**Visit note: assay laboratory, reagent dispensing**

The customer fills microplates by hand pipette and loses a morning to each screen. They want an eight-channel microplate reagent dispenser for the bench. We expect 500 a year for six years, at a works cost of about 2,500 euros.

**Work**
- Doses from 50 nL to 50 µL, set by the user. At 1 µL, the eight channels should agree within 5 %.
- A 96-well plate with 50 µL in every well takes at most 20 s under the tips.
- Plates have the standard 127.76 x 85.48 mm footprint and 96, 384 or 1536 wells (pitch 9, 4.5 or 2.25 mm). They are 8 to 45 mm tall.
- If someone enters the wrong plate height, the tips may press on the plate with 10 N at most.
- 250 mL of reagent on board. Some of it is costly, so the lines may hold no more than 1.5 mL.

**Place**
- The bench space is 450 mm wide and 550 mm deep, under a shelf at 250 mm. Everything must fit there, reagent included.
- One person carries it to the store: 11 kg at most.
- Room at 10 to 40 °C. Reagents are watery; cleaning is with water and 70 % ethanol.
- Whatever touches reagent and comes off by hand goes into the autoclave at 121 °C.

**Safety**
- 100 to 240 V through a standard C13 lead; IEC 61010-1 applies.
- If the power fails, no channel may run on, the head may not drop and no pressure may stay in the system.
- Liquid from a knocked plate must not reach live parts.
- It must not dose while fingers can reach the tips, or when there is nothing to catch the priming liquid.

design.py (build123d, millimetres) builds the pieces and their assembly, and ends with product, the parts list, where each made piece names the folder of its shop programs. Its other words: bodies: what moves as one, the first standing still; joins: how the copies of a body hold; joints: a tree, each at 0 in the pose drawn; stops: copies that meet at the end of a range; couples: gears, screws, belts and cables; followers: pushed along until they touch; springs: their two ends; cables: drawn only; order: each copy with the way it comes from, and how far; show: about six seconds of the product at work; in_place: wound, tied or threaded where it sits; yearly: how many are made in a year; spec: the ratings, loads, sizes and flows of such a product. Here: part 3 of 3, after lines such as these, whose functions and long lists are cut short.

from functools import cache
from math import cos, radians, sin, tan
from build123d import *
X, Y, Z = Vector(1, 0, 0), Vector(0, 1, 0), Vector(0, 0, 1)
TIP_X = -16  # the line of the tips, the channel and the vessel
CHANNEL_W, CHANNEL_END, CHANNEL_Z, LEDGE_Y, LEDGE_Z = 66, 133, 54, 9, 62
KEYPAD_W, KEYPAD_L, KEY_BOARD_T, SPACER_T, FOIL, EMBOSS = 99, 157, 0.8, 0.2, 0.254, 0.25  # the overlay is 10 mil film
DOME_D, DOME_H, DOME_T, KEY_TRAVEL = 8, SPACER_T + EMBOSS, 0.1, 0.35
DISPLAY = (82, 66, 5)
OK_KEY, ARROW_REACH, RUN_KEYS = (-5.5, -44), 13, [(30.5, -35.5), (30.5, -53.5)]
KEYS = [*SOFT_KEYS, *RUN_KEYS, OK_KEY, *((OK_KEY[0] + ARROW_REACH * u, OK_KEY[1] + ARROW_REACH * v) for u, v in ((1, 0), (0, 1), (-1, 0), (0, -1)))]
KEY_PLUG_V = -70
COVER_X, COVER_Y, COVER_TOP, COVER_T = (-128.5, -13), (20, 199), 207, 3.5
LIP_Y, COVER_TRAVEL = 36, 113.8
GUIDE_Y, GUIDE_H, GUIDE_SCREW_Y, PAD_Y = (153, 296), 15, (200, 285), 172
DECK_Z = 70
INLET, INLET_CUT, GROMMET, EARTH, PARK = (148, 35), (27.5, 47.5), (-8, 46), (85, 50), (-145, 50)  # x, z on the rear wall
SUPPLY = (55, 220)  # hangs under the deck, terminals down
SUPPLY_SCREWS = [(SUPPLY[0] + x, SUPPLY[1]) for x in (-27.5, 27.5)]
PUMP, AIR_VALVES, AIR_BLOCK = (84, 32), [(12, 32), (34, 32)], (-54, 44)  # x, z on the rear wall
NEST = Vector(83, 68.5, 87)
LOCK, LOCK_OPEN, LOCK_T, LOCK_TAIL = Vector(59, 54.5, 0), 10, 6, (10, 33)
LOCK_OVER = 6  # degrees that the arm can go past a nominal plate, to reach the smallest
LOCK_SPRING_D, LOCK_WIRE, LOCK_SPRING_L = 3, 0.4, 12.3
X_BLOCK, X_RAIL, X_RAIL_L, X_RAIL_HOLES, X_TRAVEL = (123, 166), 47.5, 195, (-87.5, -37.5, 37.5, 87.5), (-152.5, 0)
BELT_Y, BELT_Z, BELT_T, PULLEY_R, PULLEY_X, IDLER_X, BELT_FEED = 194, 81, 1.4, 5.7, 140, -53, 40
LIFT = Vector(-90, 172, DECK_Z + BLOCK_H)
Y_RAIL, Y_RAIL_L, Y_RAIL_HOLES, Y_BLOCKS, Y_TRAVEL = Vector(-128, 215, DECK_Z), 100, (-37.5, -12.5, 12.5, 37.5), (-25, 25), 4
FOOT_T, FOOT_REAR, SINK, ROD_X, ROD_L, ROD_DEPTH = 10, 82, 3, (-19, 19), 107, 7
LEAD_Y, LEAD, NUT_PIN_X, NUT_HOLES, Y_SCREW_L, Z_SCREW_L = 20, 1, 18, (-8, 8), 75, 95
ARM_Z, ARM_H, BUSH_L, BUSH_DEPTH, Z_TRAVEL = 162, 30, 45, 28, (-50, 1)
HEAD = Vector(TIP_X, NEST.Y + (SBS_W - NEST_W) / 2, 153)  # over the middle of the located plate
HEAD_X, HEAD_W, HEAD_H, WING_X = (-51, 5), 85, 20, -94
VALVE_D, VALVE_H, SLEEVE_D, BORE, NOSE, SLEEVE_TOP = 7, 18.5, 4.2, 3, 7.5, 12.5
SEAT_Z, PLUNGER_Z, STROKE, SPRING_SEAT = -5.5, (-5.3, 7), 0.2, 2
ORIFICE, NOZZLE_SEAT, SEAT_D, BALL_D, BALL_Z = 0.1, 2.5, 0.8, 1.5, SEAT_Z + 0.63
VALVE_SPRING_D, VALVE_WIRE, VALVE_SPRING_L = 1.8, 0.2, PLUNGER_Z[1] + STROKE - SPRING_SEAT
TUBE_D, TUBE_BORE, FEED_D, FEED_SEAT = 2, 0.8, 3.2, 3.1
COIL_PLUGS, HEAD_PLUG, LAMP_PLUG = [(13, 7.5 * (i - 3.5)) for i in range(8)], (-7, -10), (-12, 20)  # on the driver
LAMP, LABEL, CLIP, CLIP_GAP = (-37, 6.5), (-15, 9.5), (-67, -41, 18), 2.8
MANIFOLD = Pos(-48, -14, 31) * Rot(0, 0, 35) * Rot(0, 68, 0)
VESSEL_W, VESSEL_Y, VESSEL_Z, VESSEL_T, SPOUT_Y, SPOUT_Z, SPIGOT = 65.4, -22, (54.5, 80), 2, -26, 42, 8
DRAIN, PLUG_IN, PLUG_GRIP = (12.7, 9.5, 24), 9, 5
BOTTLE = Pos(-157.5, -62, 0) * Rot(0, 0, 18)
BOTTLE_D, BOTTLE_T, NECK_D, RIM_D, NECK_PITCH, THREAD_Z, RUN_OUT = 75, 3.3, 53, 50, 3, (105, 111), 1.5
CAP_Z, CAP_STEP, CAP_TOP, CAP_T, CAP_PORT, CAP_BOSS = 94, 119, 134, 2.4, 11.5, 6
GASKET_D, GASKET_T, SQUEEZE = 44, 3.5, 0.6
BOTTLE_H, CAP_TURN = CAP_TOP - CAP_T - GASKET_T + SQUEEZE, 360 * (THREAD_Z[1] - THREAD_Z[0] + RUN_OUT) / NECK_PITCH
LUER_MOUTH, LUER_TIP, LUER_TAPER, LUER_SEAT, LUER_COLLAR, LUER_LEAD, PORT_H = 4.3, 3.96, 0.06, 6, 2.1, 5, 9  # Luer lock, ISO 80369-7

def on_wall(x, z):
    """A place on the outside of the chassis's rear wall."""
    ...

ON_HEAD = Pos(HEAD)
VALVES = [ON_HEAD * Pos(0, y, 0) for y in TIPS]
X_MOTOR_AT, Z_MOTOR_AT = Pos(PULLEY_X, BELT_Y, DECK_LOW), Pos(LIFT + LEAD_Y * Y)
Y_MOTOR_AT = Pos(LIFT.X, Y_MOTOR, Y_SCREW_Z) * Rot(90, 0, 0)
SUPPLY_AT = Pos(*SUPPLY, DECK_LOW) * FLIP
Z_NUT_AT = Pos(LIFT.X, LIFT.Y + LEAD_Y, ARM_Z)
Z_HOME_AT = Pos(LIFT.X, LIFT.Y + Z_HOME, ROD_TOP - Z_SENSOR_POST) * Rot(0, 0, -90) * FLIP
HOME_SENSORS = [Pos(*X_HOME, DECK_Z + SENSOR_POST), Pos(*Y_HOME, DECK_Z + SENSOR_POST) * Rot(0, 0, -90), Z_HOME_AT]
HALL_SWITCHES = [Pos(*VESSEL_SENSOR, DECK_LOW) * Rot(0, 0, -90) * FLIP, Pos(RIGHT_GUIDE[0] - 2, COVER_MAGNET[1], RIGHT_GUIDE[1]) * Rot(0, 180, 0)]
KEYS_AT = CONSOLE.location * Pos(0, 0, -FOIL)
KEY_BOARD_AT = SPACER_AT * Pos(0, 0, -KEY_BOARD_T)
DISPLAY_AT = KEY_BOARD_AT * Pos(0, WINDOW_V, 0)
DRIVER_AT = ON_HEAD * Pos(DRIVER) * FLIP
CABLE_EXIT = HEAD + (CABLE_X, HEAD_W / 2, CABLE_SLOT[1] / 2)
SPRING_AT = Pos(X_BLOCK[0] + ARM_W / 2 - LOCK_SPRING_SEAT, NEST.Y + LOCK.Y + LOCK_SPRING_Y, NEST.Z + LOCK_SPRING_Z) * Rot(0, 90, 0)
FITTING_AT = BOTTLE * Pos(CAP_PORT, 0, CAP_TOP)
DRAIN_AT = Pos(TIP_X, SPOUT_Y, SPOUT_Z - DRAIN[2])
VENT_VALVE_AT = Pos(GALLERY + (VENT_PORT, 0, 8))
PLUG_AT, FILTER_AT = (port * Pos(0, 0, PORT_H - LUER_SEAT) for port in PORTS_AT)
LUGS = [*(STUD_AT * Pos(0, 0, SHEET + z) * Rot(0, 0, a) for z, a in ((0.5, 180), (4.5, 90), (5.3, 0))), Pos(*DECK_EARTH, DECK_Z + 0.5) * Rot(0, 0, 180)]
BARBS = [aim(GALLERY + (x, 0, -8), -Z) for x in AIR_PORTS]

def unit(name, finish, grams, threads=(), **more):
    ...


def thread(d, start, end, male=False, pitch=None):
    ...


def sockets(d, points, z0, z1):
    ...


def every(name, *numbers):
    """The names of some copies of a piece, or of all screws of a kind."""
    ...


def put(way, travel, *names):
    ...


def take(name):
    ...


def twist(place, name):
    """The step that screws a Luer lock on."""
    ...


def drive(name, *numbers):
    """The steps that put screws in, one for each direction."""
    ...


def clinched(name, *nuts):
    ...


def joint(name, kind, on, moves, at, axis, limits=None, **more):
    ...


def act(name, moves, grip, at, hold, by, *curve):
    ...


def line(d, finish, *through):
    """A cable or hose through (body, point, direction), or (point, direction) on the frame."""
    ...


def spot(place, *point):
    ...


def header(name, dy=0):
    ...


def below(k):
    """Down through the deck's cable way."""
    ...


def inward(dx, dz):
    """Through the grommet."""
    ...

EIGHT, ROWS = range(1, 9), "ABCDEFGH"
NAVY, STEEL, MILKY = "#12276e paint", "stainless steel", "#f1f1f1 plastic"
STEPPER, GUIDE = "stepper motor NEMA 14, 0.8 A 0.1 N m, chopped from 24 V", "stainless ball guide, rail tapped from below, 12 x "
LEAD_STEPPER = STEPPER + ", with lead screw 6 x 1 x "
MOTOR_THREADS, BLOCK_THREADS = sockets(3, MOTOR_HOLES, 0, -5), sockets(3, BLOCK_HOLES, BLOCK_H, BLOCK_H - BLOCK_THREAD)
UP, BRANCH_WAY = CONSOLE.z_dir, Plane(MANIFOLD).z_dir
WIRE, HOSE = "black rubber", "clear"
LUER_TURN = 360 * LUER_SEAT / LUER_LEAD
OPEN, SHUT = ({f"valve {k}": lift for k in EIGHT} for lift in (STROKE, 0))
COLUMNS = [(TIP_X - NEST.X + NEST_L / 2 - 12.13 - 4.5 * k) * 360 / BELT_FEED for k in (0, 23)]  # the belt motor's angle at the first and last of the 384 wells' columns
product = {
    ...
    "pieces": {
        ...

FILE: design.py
        "Transport screw": unit("knurled thumb screw DIN 464 M3x12", "red paint", 3, [thread(3, (0, 0, 0), (0, 0, -12), True)]),  # parked; it pins the carrier to the base
        "Sensor spacer": unit("round spacer 6 x 3.2 x 15", "aluminium", 1),
        "Lift sensor spacer": unit("round spacer 6 x 3.2 x 4", "aluminium", 0.2),
        "Key dome": unit("round stainless snap dome 8 mm, 3.4 N, under a patch of adhesive foil", STEEL, 0.03, material="stainless spring steel 301", flexible=True),
        "Earth lug": unit("ring terminal M4", "brass", 0.5),
        "Lock washer": unit("serrated lock washer DIN 6798 M4", STEEL, 0.2),
        "Vessel magnet": unit("samarium-cobalt ring magnet 10 x 3.2 x 5", "chrome", 3),
        "Display": unit("colour LCD module 3.5 inch, SPI, 5 V 0.8 W", "black plastic", 50),
        "Hall switch": unit("Hall switch 5 V, 2 mT, flat case", "black plastic", 3),
        "Home sensor": unit("inductive proximity sensor 24 V, range 4, flat case", "black plastic", 3),
        "Power supply": unit("enclosed power supply 100-240 V to 24 V 75 W", "aluminium", 300, sockets(3, [(x - SUPPLY[0], 0) for x, _ in SUPPLY_SCREWS], 0, 6)),
        "Mains inlet": unit("snap-in C14 mains inlet 250 V with switch and fuse T2A", "black plastic", 35),
        "Grommet": unit("grommet for hole 12", "black rubber", 1, material="rubber EPDM"),
        "Deck grommet": unit("grommet for hole 38", "black rubber", 5, material="rubber EPDM"),
        "Cable sleeve": unit("slide-in strain relief grommet for notch 6 and cable 4", "black rubber", 0.2, material="rubber EPDM"),
        "Air pump": unit("diaphragm pump 24 V 4 W, 1 L/min, 1.5 bar, on rubber mounts", "black plastic", 70, sockets(3, [(-18, 0), (18, 0)], 0, 6)),
        "Air valve": unit("3/2 solenoid valve 24 V 2 W", "black plastic", 35, sockets(3, [(0, -10), (0, 10)], 0, 6)),
        "Air filter": unit("hydrophobic disc filter 25 mm, 0.2 um, male Luer lock and hose barb", "white plastic", 3, material="PP"),
        "Air plug": unit("male Luer lock with barb for 2.5 bore", MILKY, 0.5, material="PP"),
        "Air port": unit("female Luer lock to M5, with sealing ring", STEEL, 3, [thread(5, (0, 0, 0), (0, 0, -5), True)], material="stainless steel 316"),
        "Barb": unit("hose barb M5 for 2.5 bore, with sealing ring", "chrome", 2, [thread(5, (0, 0, 0), (0, 0, -4), True)]),
        "Relief valve": unit("relief valve M5, 1 bar, with sealing ring", "brass", 6, [thread(5, (0, 0, 0), (0, 0, -4), True)]),
        "Vent valve": unit("2/2 solenoid valve 24 V 1 W, open without current, on M5 stud with sealing ring", "chrome", 30, [thread(5, (0, 0, 0), (0, 0, -4), True)]),
        "Carrier rail": unit(GUIDE + "195", STEEL, 125, sockets(4, [(x, 0) for x in X_RAIL_HOLES], 0, 7)),
        "Carrier block": unit(GUIDE + "195", STEEL, 34, BLOCK_THREADS),
        "Shift rail": unit(GUIDE + "100, two preloaded blocks", STEEL, 65, sockets(4, [(x, 0) for x in Y_RAIL_HOLES], 0, 7)),
        "Shift block": unit(GUIDE + "100, two preloaded blocks", STEEL, 34, BLOCK_THREADS),
        "Belt motor": unit(STEPPER, "blackened steel", 130, MOTOR_THREADS),
        "Belt motor shaft": unit(STEPPER, "steel", 10),
        "Shift motor": unit(LEAD_STEPPER + str(Y_SCREW_L), "blackened steel", 130, MOTOR_THREADS),
        "Shift screw": unit(LEAD_STEPPER + str(Y_SCREW_L), "steel", 20, [thread(6, (0, 0, 3), (0, 0, Y_SCREW_L), True)]),
        "Lift motor": unit(LEAD_STEPPER + str(Z_SCREW_L), "blackened steel", 130, MOTOR_THREADS),
        "Lift screw": unit(LEAD_STEPPER + str(Z_SCREW_L), "steel", 26, [thread(6, (0, 0, 3), (0, 0, Z_SCREW_L), True)]),
        "Pulley": unit("toothed pulley GT2, 20 teeth, bore 5", "aluminium", 6, [thread(3, (2.5, 0, -7.3), (8, 0, -7.3))]),
        "Idler": unit("idler pulley GT2, 20 teeth, with ball bearings, bore 5", "aluminium", 5),
        "Belt": unit("toothed belt GT2, 6 wide, 426 long", WIRE, 4, material="rubber CR"),
        "Belt clamp": unit("toothed clamp plate for GT2 belt", "aluminium", 2),
        "Guide rod": unit("hardened and ground shaft 8 x 107, both ends tapped M4", "chrome", 40, sockets(4, [(0, 0)], ROD_L, ROD_L - 10) + sockets(4, [(0, 0)], 0, 10)),
        "Ball bush": unit("long stainless linear ball bearing 8 x 15 x 45", STEEL, 31),
        "Pressure lamp": unit("panel LED 5 mm with bezel, 2 V 10 mA", "chrome", 1),
        "Valve coil": unit("solenoid coil 24 V 120 ohm in a can of ferritic stainless steel", STEEL, 3),
        "Valve ball": unit("ruby ball 1.5", "#b01030 plastic", 0.007, material="glass"),
        "Nozzle": unit("sapphire orifice 0.1 with lapped seat", HOSE, 0.07, material="glass"),
        "Reagent filter": unit("bottom-drawing inlet filter, a cup with a 10 um frit in its end", "white plastic", 0.4, material="PP"),
        "Microplate": unit("384-well microplate, low profile", MILKY, 45, material="PS", prop=True),
    },
    "bodies": {
        "frame": ["Chassis-1"],
        "pulley": ["Belt motor shaft-1", "Pulley-1", "Set screw-1"],
        "idler": ["Idler-1"],
        "carrier": ["Carrier-1", "Carrier block-1", "Belt bracket-1", "Belt clamp-1", "Pivot bush-1", "Lock spring-1", *every("Clinch nut", 13, 14),
                    *every("Carrier screw"), *every("Belt bracket screw"), *every("Clamp screw"), "Pivot screw-1"],
        "locking arm": ["Locking arm-1"],
        "microplate": ["Microplate-1"],
        "shift screw": ["Shift screw-1"],
        "tower": ["Lift foot-1", "Shift nut-1", "Lift motor-1", "Nut pin-1", "Tie plate-1", "Home sensor-3", "Lift sensor spacer-1", "Lift sensor screw-1", *every("Shift block", 1, 2),
                  *every("Guide rod", 1, 2), *every("Foot screw"), *every("Shift nut screw"), *every("Rod screw")],
        "lift screw": ["Lift screw-1"],
        "lift nut": ["Lift nut-1"],
        "head": ["Lift arm-1", "Head-1", "Tip plate-1", "Label-1", "Pressure lamp-1", "Cable sleeve-1", "Valve driver-1", "Manifold-1", "Manifold inlet-1",
                 *every("Ball bush", 1, 2), *(f"Branch tube {row}-1" for row in ROWS),
                 *(f"{name}-{k}" for name in ("Valve body", "Valve core", "Valve spring", "Valve coil", "Nozzle", "Tube seal", "Nipple") for k in EIGHT),
                 *every("Head screw"), *every("Tip plate screw"), "Lid screw-1", *every("Driver screw")],
        **{f"plunger {k}": [f"Plunger-{k}", f"Valve ball-{k}"] for k in EIGHT},
        "cover": ["Cover-1", "Cover magnet-1"],
        "vessel": ["Priming vessel-1", "Vessel magnet-1", "Magnet screw-1"],
        "drain tube": ["Drain tube-1"],
        "drain plug": ["Drain plug-1"],
        "cap": ["Cap-1", "Gasket-1", "Air port-1", "Feed fitting-1", "Dip tube-1", "Reagent filter-1"],
        "air plug": ["Air plug-1"],
    },
    "joins": [
        *([f"Foot-{k}", "Floor-1", "glue"] for k in range(1, 5)), *([f"Standoff-{k}", "Floor-1", "press"] for k in range(1, 5)),
        *([name, "Chassis-1", "press"] for name in ["Earth stud-1", *every("Clinch nut", *EIGHT, *range(15, 20))]),
        *([f"Clinch nut-{k}", name, "press"] for k, name in enumerate([*every("Hood bracket", 1, 2, 3, 4), *every("Belt bracket", 1, 1)], 9)),
        ["Mains inlet-1", "Chassis-1", "snap"], ["Grommet-1", "Chassis-1", "snap"], ["Deck grommet-1", "Deck-1", "snap"], ["Air filter-1", "Air port-2", "press"],
        *([name, "Deck-1", "press"] for name in [*every("Stop pin", 1, 2, 3, 4), "Release pin-1"]),
        ["Display-1", "Hood-1", "glue"], ["Key board-1", "Hood-1", "glue"], ["Key spacer-1", "Key board-1", "glue"], ["Keypad-1", "Key spacer-1", "glue"],
        *([f"Key dome-{k}", "Key board-1", "glue"] for k in range(1, len(KEYS) + 1)),
        ["Drag pad-1", "Right guide-1", "press"], ["Cover magnet-1", "Cover-1", "glue"],
        ["Nut pin-1", "Lift foot-1", "press"], *([f"Ball bush-{k}", "Lift arm-1", "glue"] for k in (1, 2)),
        ["Label-1", "Head-1", "glue"], ["Pressure lamp-1", "Head-1", "glue"], ["Manifold inlet-1", "Manifold-1", "weld"],
        *([f"{a}-{k}", f"{b}-{k}", how] for k in EIGHT for a, b, how in (("Nozzle", "Valve body", "press"), ("Valve core", "Valve body", "weld"), ("Plunger", "Valve ball", "stake"))),
        *([f"Branch tube {row}-1", end, "press"] for k, row in enumerate(ROWS, 1) for end in (f"Nipple-{k}", f"Valve core-{k}")),
        *([f"Nipple-{k}", "Manifold-1", "press"] for k in EIGHT),
        ["Gasket-1", "Cap-1", "press"], ["Feed fitting-1", "Cap-1", "weld"], ["Dip tube-1", "Feed fitting-1", "press"], ["Reagent filter-1", "Dip tube-1", "press"],
    ],
    "joints": [
        joint("belt motor", "hinge", "frame", "pulley", (PULLEY_X, BELT_Y, BELT_Z), Z, [360 * t / BELT_FEED for t in X_TRAVEL]),
        joint("idler", "hinge", "frame", "idler", (IDLER_X, BELT_Y, BELT_Z), Z),
        joint("carrier", "slide", "frame", "carrier", (*X_BLOCK, DECK_Z + 6), X, X_TRAVEL),
        joint("lock", "hinge", "carrier", "locking arm", NEST + LOCK, Z, [-LOCK_OPEN - LOCK_OVER, 0]),
        joint("plate", "slide", "carrier", "microplate", NEST, Z, [0, 12], loose=True),
        joint("shift motor", "hinge", "frame", "shift screw", Y_MOTOR_AT.position, Y, [-360 * Y_TRAVEL / LEAD, 360 * Y_TRAVEL / LEAD]),
        joint("shift", "slide", "frame", "tower", Y_RAIL + 6 * Z, Y, [-Y_TRAVEL, Y_TRAVEL]),
        joint("lift motor", "hinge", "tower", "lift screw", Z_MOTOR_AT.position, -Z, [360 * t / LEAD for t in Z_TRAVEL]),
        joint("lift nut", "slide", "tower", "lift nut", Z_NUT_AT.position, Z, Z_TRAVEL),
        joint("lift", "slide", "tower", "head", (LIFT.X, LIFT.Y, ARM_Z), Z, Z_TRAVEL),
        # A coil draws its plunger up to the core by magnetism, and the spring shuts it
        *(joint(f"valve {k}", "slide", "head", f"plunger {k}", VALVES[k - 1].position, Z, [0, STROKE]) for k in EIGHT),
        joint("cover", "slide", "frame", "cover", (-70, GUIDE_Y[0], COVER_TOP), Y, [0, COVER_TRAVEL], holds_by=["Drag pad-1", "Cover-1"]),
        joint("vessel", "slide", "frame", "vessel", (TIP_X, 60, LEDGE_Z), -Y, [0, CHANNEL_END], comes_out=True, holds_by=["Priming vessel-1", "Base-1"]),
        joint("drain tube", "slide", "vessel", "drain tube", (TIP_X, SPOUT_Y, SPOUT_Z), -Z, [0, 9], comes_out=True, holds_by=["Drain tube-1", "Priming vessel-1"]),
        joint("drain plug", "slide", "drain tube", "drain plug", DRAIN_AT.position, -Z, [0, PLUG_IN + 1], comes_out=True, holds_by=["Drain plug-1", "Drain tube-1"]),
        joint("cap", "screw", "frame", "cap", spot(BOTTLE, 0, 0, CAP_Z), Z, [0, CAP_TURN], pitch=NECK_PITCH, comes_out=True, holds_by=["Gasket-1", "Bottle-1"]),
        joint("air plug", "screw", "cap", "air plug", PLUG_AT.position, Z, [0, LUER_TURN], pitch=LUER_LEAD, comes_out=True, holds_by=["Air plug-1", "Air port-1"]),
    ],
    "stops": [
        *({"joint": "carrier", "at": t, "between": ["Carrier block-1", f"Stop pin-{k}"]} for k, t in enumerate(X_TRAVEL, 1)),
        *({"joint": "shift", "at": t, "between": [f"Shift block-{k}", f"Stop pin-{k + 2}"]} for k, t in ((1, -Y_TRAVEL), (2, Y_TRAVEL))),
        {"joint": "lift nut", "at": Z_TRAVEL[0], "between": ["Lift nut-1", "Lift foot-1"]},
        {"joint": "lift", "at": Z_TRAVEL[1], "between": ["Lift arm-1", "Tie plate-1"]},
        {"joint": "lock", "at": -LOCK_OPEN - LOCK_OVER, "between": ["Locking arm-1", "Carrier-1"]},
        {"joint": "cover", "at": 0, "between": ["Cover-1", "Left guide-1"]},
        {"joint": "cover", "at": COVER_TRAVEL, "between": ["Cover-1", "Hood-1"]},
        {"joint": "vessel", "at": 0, "between": ["Priming vessel-1", "Base-1"]},
        *({"joint": f"valve {k}", "at": at, "between": [f"{a}-{k}", f"{b}-{k}"]} for k in EIGHT for at, a, b in ((0, "Valve ball", "Nozzle"), (STROKE, "Plunger", "Valve core"))),
    ],
    "couples": [
        {"follows": "carrier", "drive": "belt motor", "ratio": BELT_FEED / 360, "between": ["Belt clamp-1", "Pulley-1"], "belt": "Belt-1"},
        {"follows": "idler", "drive": "belt motor", "between": ["Idler-1", "Pulley-1"], "belt": "Belt-1"},
        {"follows": "shift", "drive": "shift motor", "ratio": -LEAD / 360, "between": ["Shift nut-1", "Shift screw-1"]},
        {"follows": "lift nut", "drive": "lift motor", "ratio": LEAD / 360, "between": ["Lift nut-1", "Lift screw-1"]},
    ],
    "followers": [
        {"joint": "lock", "between": ["Locking arm-1", "Release pin-1"], "toward": -1},  # a plate in the nest stops the arm short of the carrier
        {"joint": "lift", "between": ["Lift arm-1", "Lift nut-1"], "toward": -1},
    ],
    "springs": [
        {"copy": "Lock spring-1", "from": ["carrier", SPRING_AT.position], "to": ["locking arm", spot(SPRING_AT, 0, 0, LOCK_SPRING_L)]},
        *({"copy": f"Valve spring-{k}", "from": [f"plunger {k}", spot(v, 0, 0, SPRING_SEAT)], "to": ["head", spot(v, 0, 0, SPRING_SEAT + VALVE_SPRING_L)]}
          for k, v in enumerate(VALVES, 1)),
    ],
    "cables": [
        # Reagent, in silicone hose of 1.6 bore from the cap's barb to the manifold's, and air, from the filter to the cap
        line(FEED_D, HOSE, ("cap", spot(FITTING_AT, 0, 0, 2.5), Z), ("head", HEAD + CLIP - 12 * X, X), ("head", HEAD + CLIP, X),
             ("head", spot(ON_HEAD * MANIFOLD, 0, 0, -3), BRANCH_WAY)),
        line(4, HOSE, ("air plug", spot(PLUG_AT, 0, 0, 11), Z), ((-174, -38, 192), Y), ((-192, 60, 100), (-0.1, 0.7, -1)), ((-200, 300, 12), Y),
             (spot(FILTER_AT, 0, 0, 17), X)),
        # Air hoses: the pump's outlet and inlet each to a valve's common port, the valves to the block, and the block to the gauge on the controller.
        # The first valve feeds the block from its normally closed port, the second from its normally open one. So at rest the bottle
        # is joined to the pump's inlet, and the vent valve on the block opens it to the room. With only the vent valve energised
        # the pump empties the bottle; with all three energised it fills it
        *(line(4, HOSE, (spot(on_wall(*PUMP), -20, y, 33), Y), ((85, 365, PUMP[1] + y), -X), ((v[0] + 12, 360, v[1] + y), -X), (spot(on_wall(*v), 0, -4, 21), -Y)) for y, v in zip((6, -6), AIR_VALVES)),
        *(line(4, HOSE, (spot(on_wall(*v), 0, port, 21), Y), ((-15, 360, 15), -X), (spot(b, 0, 0, 8), Z)) for v, port, b in zip(AIR_VALVES, (-13, 9), BARBS)),
        line(4, HOSE, (spot(BARBS[2], 0, 0, 8), -Z), ((-12, 345, 34), Z), inward(-1.5, -1.5), header("gauge")),
        # Mains: live and neutral to the supply, earth to the stud and on to the supply and the deck
        *(line(2, f"{colour} rubber", (spot(on_wall(*INLET), x, -15, -28), -Y), (spot(SUPPLY_AT, 42, y, 16), Z)) for colour, x, y in (("brown", -7, -26), ("blue", 7, -16))),
        *(line(2, "green rubber", *way, (spot(lug, 11, 0, 0.8), Y)) for lug, way in zip(LUGS, (
            [(spot(on_wall(*INLET), 0, -11, -28), -Y)], [(spot(SUPPLY_AT, 42, -36, 16), -Z)], [(spot(LUGS[3], 11, 0, 0.8), Z), below(2.5), ((40, 295, 45), X)]))),
        *(line(1.6, f"{colour} rubber", (spot(SUPPLY_AT, 42, y, 16), -Z), (spot(SUPPLY_AT, 10, y, 39), -X), header("power", dy))
          for colour, y, dy in (("red", 20, -2), ("black", 10, 2))),
        # Motors (four cores), pump and air valves (a wire each way), sensors (three cores), head, display and keys
        line(3, WIRE, (spot(X_MOTOR_AT, 0, 0, -28), -Z), ((60, 190, 28), -X), ((-10, 205, 40), -X), header("x motor")),
        line(3, WIRE, (spot(Y_MOTOR_AT, 17.5, 0, -18), X), below(0), header("y motor")),
        line(3, WIRE, ("tower", spot(Z_MOTOR_AT, -17.5, 0, -24), -X), ((-146, 209, 53), Y), ((-127, 227, 47), X), header("z motor")),  # a free loop takes up the row shift
        *(line(1, finish, (spot(on_wall(*at), 2 * s, top, 12), Z), ((5, 340 + s, 60 + 2 * k), -X), inward(dx + 0.6 * s, dz), header(name, -s))
          for k, (name, at, top, dx, dz) in enumerate((("air a", AIR_VALVES[0], 18, -1, 2.3), ("air b", AIR_VALVES[1], 18, 2, -1), ("pump", PUMP, 15, 2, 1.5)))
          for s, finish in ((1, "red rubber"), (-1, WIRE))),
        *(line(1, finish, (spot(VENT_VALVE_AT, 9, 0.6 * s, 15), X), inward(0.6 * s - 2.6, 1.25), header("vent", -s)) for s, finish in ((1, "red rubber"), (-1, WIRE))),
        line(2, WIRE, (spot(HOME_SENSORS[0], -2, 4, 3), Y), ((-64, 184, 73), Y), ((-64, 225, 73), Y), below(1), header("x home")),
        line(2, WIRE, (spot(HOME_SENSORS[1], -5, 0, 3), Y), ((-118, 295, 74), Y), ((-110, 309, 73), X), ((-70, 309, 73), X), below(2), header("y home")),
        line(2, WIRE, ("tower", spot(Z_HOME_AT, -5, 0, 3), Y), below(3), header("z home")),
        line(3, WIRE, (spot(HALL_SWITCHES[0], -5, 0, 3), Y), header("vessel")),
        line(3, WIRE, (spot(HALL_SWITCHES[1], 0, 4, 3), (0, 1, -1)), below(4), header("cover")),
        line(4, WIRE, ("head", spot(DRIVER_AT, HEAD_PLUG[0], HEAD_PLUG[1] - 4, 4), Y), ("head", CABLE_EXIT - 8 * Y, Y), ("head", CABLE_EXIT, Y), ("head", CABLE_EXIT + 72 * Y, Y),
             below(5), ((-70, 250, 45), -X), header("head")),
        line(3, WIRE, (spot(DISPLAY_AT, 0, 0, -DISPLAY[2]), -Z), below(7), ((-70, 262, 45), -X), header("display")),
        line(3, WIRE, (spot(KEY_BOARD_AT, 0, KEY_PLUG_V, 0), -Z), ((40, 230, 115), Y), below(8), ((-70, 280, 45), -X), header("keys")),
        # Both leads of each coil, and of the lamp, to the valve driver
        *(line(0.6, WIRE, ("head", spot(v, -3.3, dy, 6), -X), ("head", spot(DRIVER_AT, x, y + dy, 1.6), Z)) for v, (x, y) in zip(VALVES, COIL_PLUGS) for dy in (-0.6, 0.6)),
        *(line(0.6, WIRE, ("head", HEAD + (LAMP[0] + dx, 8 - HEAD_W / 2, LAMP[1]), Y), ("head", spot(DRIVER_AT, LAMP_PLUG[0] + dx, LAMP_PLUG[1], 1.6), Z)) for dx in (-0.6, 0.6)),
    ],
    "order": [
        take("Chassis"), put(Y, 15, "Earth stud"),
        put(-Z, 3, *every("Clinch nut", 1, 2, 3, 4)), put(-Y, 3, *every("Clinch nut", 5, 6, 7, 8, 19)), put(Z, 3, *every("Clinch nut", 15, 16, 17, 18)),
        *(put(-Y, 12, name) for name in ("Lock washer-1", "Earth lug-1", "Earth nut-1", "Earth lug-2", "Earth lug-3", "Earth nut-2")),
        put(Y, 35, "Mains inlet", "Grommet", "Air pump", *every("Air valve", 1, 2), "Air block"), *drive("Air unit screw"),
        put(-Z, 6, *every("Barb", 1, 2, 3)), put(X, 6, "Relief valve"), put(Z, 6, "Vent valve"),

        {"group": "drives", "steps": [
            take("Deck"), put(Z, 30, *every("Stop pin", 1, 2, 3, 4), "Release pin", "Deck grommet"),
            put(-Z, 25, "Belt motor", "Belt motor shaft"), *drive("Belt motor screw"), put(-Z, 10, "Power supply"), *drive("Supply screw"),
            put(Z, 20, "Carrier rail", "Carrier block"), put(Z, 20, "Shift rail", *every("Shift block", 1, 2)), *drive("Rail screw"),
            put(Z, 25, "Slot guard", "Motor bracket"), *drive("Bracket screw"),
            put(Z, 20, *every("Sensor spacer", 1, 2)), put(Z, 20, *every("Home sensor", 1, 2)), *drive("Spacer screw"),
            put(-Z, 10, "Hall switch-1"), *drive("Sensor screw"),
            put(Z, 20, "Pulley"), put(X, 7, "Set screw"),
            put(Z, 20, "Idler post"), put(Z, 15, "Idler"), put(Z, 5, "Washer-1"), *drive("Idler screw"),
            {"put": ["Belt-1"], "in_place": "wound"},  # an endless belt, laid on slack and tensioned by the motor's slots
            {"group": "tower", "steps": [
                take("Lift foot"), put(Z, 12, "Nut pin", *every("Guide rod", 1, 2)), *drive("Rod screw", 3, 4),
                put(-Z, 100, "Lift motor", "Lift screw"), *drive("Foot screw", 1, 2, 3, 4),
                put(Z, 40, "Lift nut"), put(Z, 20, "Shift nut"), *drive("Shift nut screw")]},  # the lift screw is turned to draw its nut down
            put(Z, 50, "@tower"), *drive("Foot screw", *range(5, 13)),
            put(Y, 70, "Shift motor", "Shift screw"), *drive("Shift motor screw")]},  # the screw is turned into its nut
        put(Z, 60, "@drives"), *drive("Deck screw"), put(Z, 3, "Lock washer-2"), put(Z, 3, "Earth lug-4"), *drive("Earth screw"),
        *(clinched(f"Hood bracket-{k}", 8 + k) for k in (1, 2, 3, 4)), clinched("Belt bracket-1", 13, 14),
        put(Z, 200, "Base"), put(Z, 20, *every("@Hood bracket", 1, 2, 3, 4)), *drive("Base screw"),
        {"group": "carrier", "steps": [
            take("Carrier"), put(X, 15, "Lock spring"), put(X, 20, "Locking arm"), put(Z, 10, "Pivot bush"), *drive("Pivot screw")]},
        put(Z, 20, "@carrier"), put(Z, 30, "@Belt bracket-1"), *drive("Carrier screw"), *drive("Belt bracket screw"), put(Z, 25, "Belt clamp"), *drive("Clamp screw"),
        {"group": "head", "steps": [
            take("Head"), put(-Y, 12, "Pressure lamp", "Label"), put(-Z, 15, "Valve driver", "Cable sleeve"), *drive("Driver screw"),
            *(step for k in EIGHT for step in (
                {"group": f"plunger {k}", "steps": [take(f"Plunger-{k}"), put(-Z, 2, f"Valve ball-{k}")]},
                {"group": f"valve {k}", "steps": [take(f"Valve body-{k}"), put(Z, 23, f"Nozzle-{k}"), put(Z, 20, f"@plunger {k}"),
                                                  put(Z, 12, f"Valve spring-{k}"), put(Z, 7, f"Valve core-{k}"), put(Z, 20, f"Valve coil-{k}", f"Tube seal-{k}")]},
                put(-Z, 26, f"@valve {k}"))),
            put(-Z, 12, "Tip plate"), *drive("Tip plate screw"), *drive("Lid screw"),
            {"group": "tubing", "steps": [take("Manifold"), put(-BRANCH_WAY, 11, *every("Nipple", *EIGHT)), put(-BRANCH_WAY, 4, "Manifold inlet"),
                                          *(put(BRANCH_WAY, 5, f"Branch tube {row}") for row in ROWS)]},
            put(Z, 10, "@tubing"),
            {"group": "arm", "steps": [take("Lift arm"), put(-Z, 30, *every("Ball bush", 1, 2))]},
            put(Y, 10, "@arm"), *drive("Head screw")]},
        put(Z, 60, "@head"),
        {"group": "tie", "steps": [take("Tie plate"), put(-Z, 10, "Lift sensor spacer"), put(-Z, 10, "Home sensor-3"), *drive("Lift sensor screw")]},
        put(Z, 15, "@tie"), *drive("Rod screw", 1, 2),
        {"group": "hood", "steps": [
            take("Hood"), put(UP, 15, "Display"), put(UP, 10, "Key board"), put(UP, 10, "Key spacer"),
            put(UP, 5, *every("Key dome", *range(1, len(KEYS) + 1))), put(UP, 10, "Keypad"),
            {"group": "cover", "steps": [take("Cover"), put(-Z, 6, "Cover magnet")]}, put(-Y, 60, "@cover"),
            {"group": "guide", "steps": [take("Right guide"), put(Z, 12, "Drag pad")]}, put(-Z, 130, "@guide", "Left guide"), *drive("Guide screw"),
            put(-Z, 115, "Hall switch-2"), *drive("Switch screw")]},
        put(Z, 130, "@hood"), *drive("Hood screw"),
        # The floor goes on last, so that every cable is plugged in with the controller lying beside the instrument
        {"group": "floor", "steps": [take("Floor"), put(-Z, 15, *every("Standoff", 1, 2, 3, 4), *every("Foot", 1, 2, 3, 4)), put(Z, 10, "Controller"), *drive("Board screw")]},
        {"put": ["@floor"], "path": [(0, -10, 0), (3, 0, 0), (0, 0, -60)]}, *drive("Floor screw"),
        put(Y, 55, "Rear box"), *drive("Box screw"), put(-X, 10, "Air port-2"), twist(FILTER_AT, "Air filter"), put(Y, 14, "Transport screw"),
        {"group": "vessel", "steps": [take("Priming vessel"), put(-Z, 16, "Vessel magnet"), *drive("Magnet screw"), put(-Z, 10, "Drain tube"), put(-Z, 12, "Drain plug")]},
        put(-Y, 140, "@vessel"),
        {"group": "cap", "steps": [take("Cap"), put(-Z, 40, "Gasket"), put(Z, 10, "Feed fitting", "Air port-1"), put(-Z, 40, "Dip tube"), put(-Z, 12, "Reagent filter")]},
        put(Z, 10, "Bottle"), put(Z, 130, "@cap"), twist(PLUG_AT, "Air plug"), put(Z, 15, "Microplate"),  # the cap is screwed home
    ],
    "spec": {
        "size": [None, None, 220], "grams": 9600, "volts": 230, "watts": 75, "bar": 0.7, "range_c": [10, 40],
        "mates": [["Carrier-1", "SBS nest"], ["Microplate-1", "SBS plate"], ["Head-1", "pitch 9"], ["Air port-1", "luer female lock"], ["Air plug-1", "luer male lock"]],
        "wetted": ["Bottle-1", "Cap-1", "Gasket-1", "Reagent filter-1", "Dip tube-1", "Feed fitting-1", "Manifold inlet-1", "Manifold-1", "Nipple-1", "Branch tube A-1",
                   "Valve core-1", "Valve body-1", "Plunger-1", "Valve spring-1", "Valve ball-1", "Nozzle-1", "Priming vessel-1", "Drain tube-1", "Drain plug-1"],
        "meets": ["water", "ethanol"],
        "loads": [{"in": "Bottle-1", "bar": 1}],  # where the relief valve opens
        "flows": [{"of": "water", "bar": 0.7, "in": spot(VALVES[0], 0, 0, VALVE_H - 2), "out": spot(VALVES[0], 0, 0, -NOSE - 1), "open": {"valve 1": STROKE}, "shut": {"valve 1": 0}, "bore": ORIFICE}],
        "work": [{"drive": "belt motor", "by": "motor", "out": "carrier", "travel": -X_TRAVEL[0], "newtons": 5, "rated": 50},
                 {"drive": "lift motor", "by": "motor", "out": "lift", "travel": Z_TRAVEL[1] - Z_TRAVEL[0], "newtons": 10, "rated": 37},
                 {"drive": "shift motor", "by": "motor", "out": "shift", "travel": 2 * Y_TRAVEL, "newtons": 5, "rated": 37}],  # the belt motor runs at 0.4 A, both screws at 0.3 A
        "acts": [
            act("drawer", "vessel", "Priming vessel-1", (TIP_X - 24, VESSEL_Y + 0.2, 67), "Base-1", [["Priming vessel-1", "Base-1"]], (CHANNEL_END, 0.3), (4, 0.3), (3, 7), (0, 7)),
            act("hose on barb", "drain tube", "Drain tube-1", (TIP_X, SPOUT_Y, SPOUT_Z - 18), "Priming vessel-1", [["Drain tube-1", "Priming vessel-1"]], (9, 0), (7, 10), (0, 65)),
            act("pull the drain plug", "drain plug", "Drain plug-1", spot(DRAIN_AT, DRAIN[1] / 2 + 1, 0, 0.7 - PLUG_GRIP), "Drain tube-1", [["Drain plug-1", "Drain tube-1"]], (0, 50), (PLUG_IN - 2, 5), (PLUG_IN + 1, 0)),
            act("screw cap", "cap", "Cap-1", spot(BOTTLE, 31, 0, 108), "Bottle-1", [["Gasket-1", "Bottle-1"]], (CAP_TURN, 30), (360 * SQUEEZE / NECK_PITCH, 30), (0, 2000)),
            act("luer lock", "air plug", "Air plug-1", spot(PLUG_AT, 5.2, 0, 6), "Cap-1", [["Air plug-1", "Air port-1"]], (LUER_TURN, 2), (25, 2), (0, 100)),
            act("plate in nest", "plate", "Microplate-1", NEST + 6 * Z, "Carrier-1", [], (0, 0.5), (12, 0.5)),  # the arm stands open here
            act("slide the cover", "cover", "Cover-1", (-70, COVER_Y[0] + 0.3, COVER_TOP - 3), "Hood-1", [["Drag pad-1", "Cover-1"]], (0, 2.5), (COVER_TRAVEL, 2)),
            # The dome bends, and has no joint
            {"act": "key press", "mate": "fingertip", "from": 0, "to": KEY_TRAVEL, "grip": "Keypad-1", "at": spot(KEYS_AT, *RUN_KEYS[0], FOIL + EMBOSS), "hold": "Hood-1",
             "by": ["snap of the bought dome", "stretch of the overlay"], "curve": [(0, 0), (0.18, 4), (0.3, 2.9), (KEY_TRAVEL, 3.1)], "source": "worked"},
        ],
    },
    "show": [
        {"move": {"cover": 90}, "seconds": 0.4}, {"move": {"cover": 0}, "seconds": 0.4}, {"light": True, "seconds": 0.1},
        {"move": {"shift motor": -2.25 * 360 / LEAD}, "seconds": 0.2},  # rows shift only with the head at its top
        {"move": {"lift motor": -43 * 360 / LEAD, "belt motor": COLUMNS[0]}, "seconds": 2.8, "steady": True},
        {"move": OPEN, "seconds": 0.05}, {"move": {"belt motor": COLUMNS[1]}, "seconds": 1, "steady": True}, {"move": SHUT, "seconds": 0.05},
        {"move": {"lift motor": 0, "belt motor": 0}, "seconds": 2.8, "steady": True},
        {"move": {"shift motor": 0}, "seconds": 0.2},
    ],
}
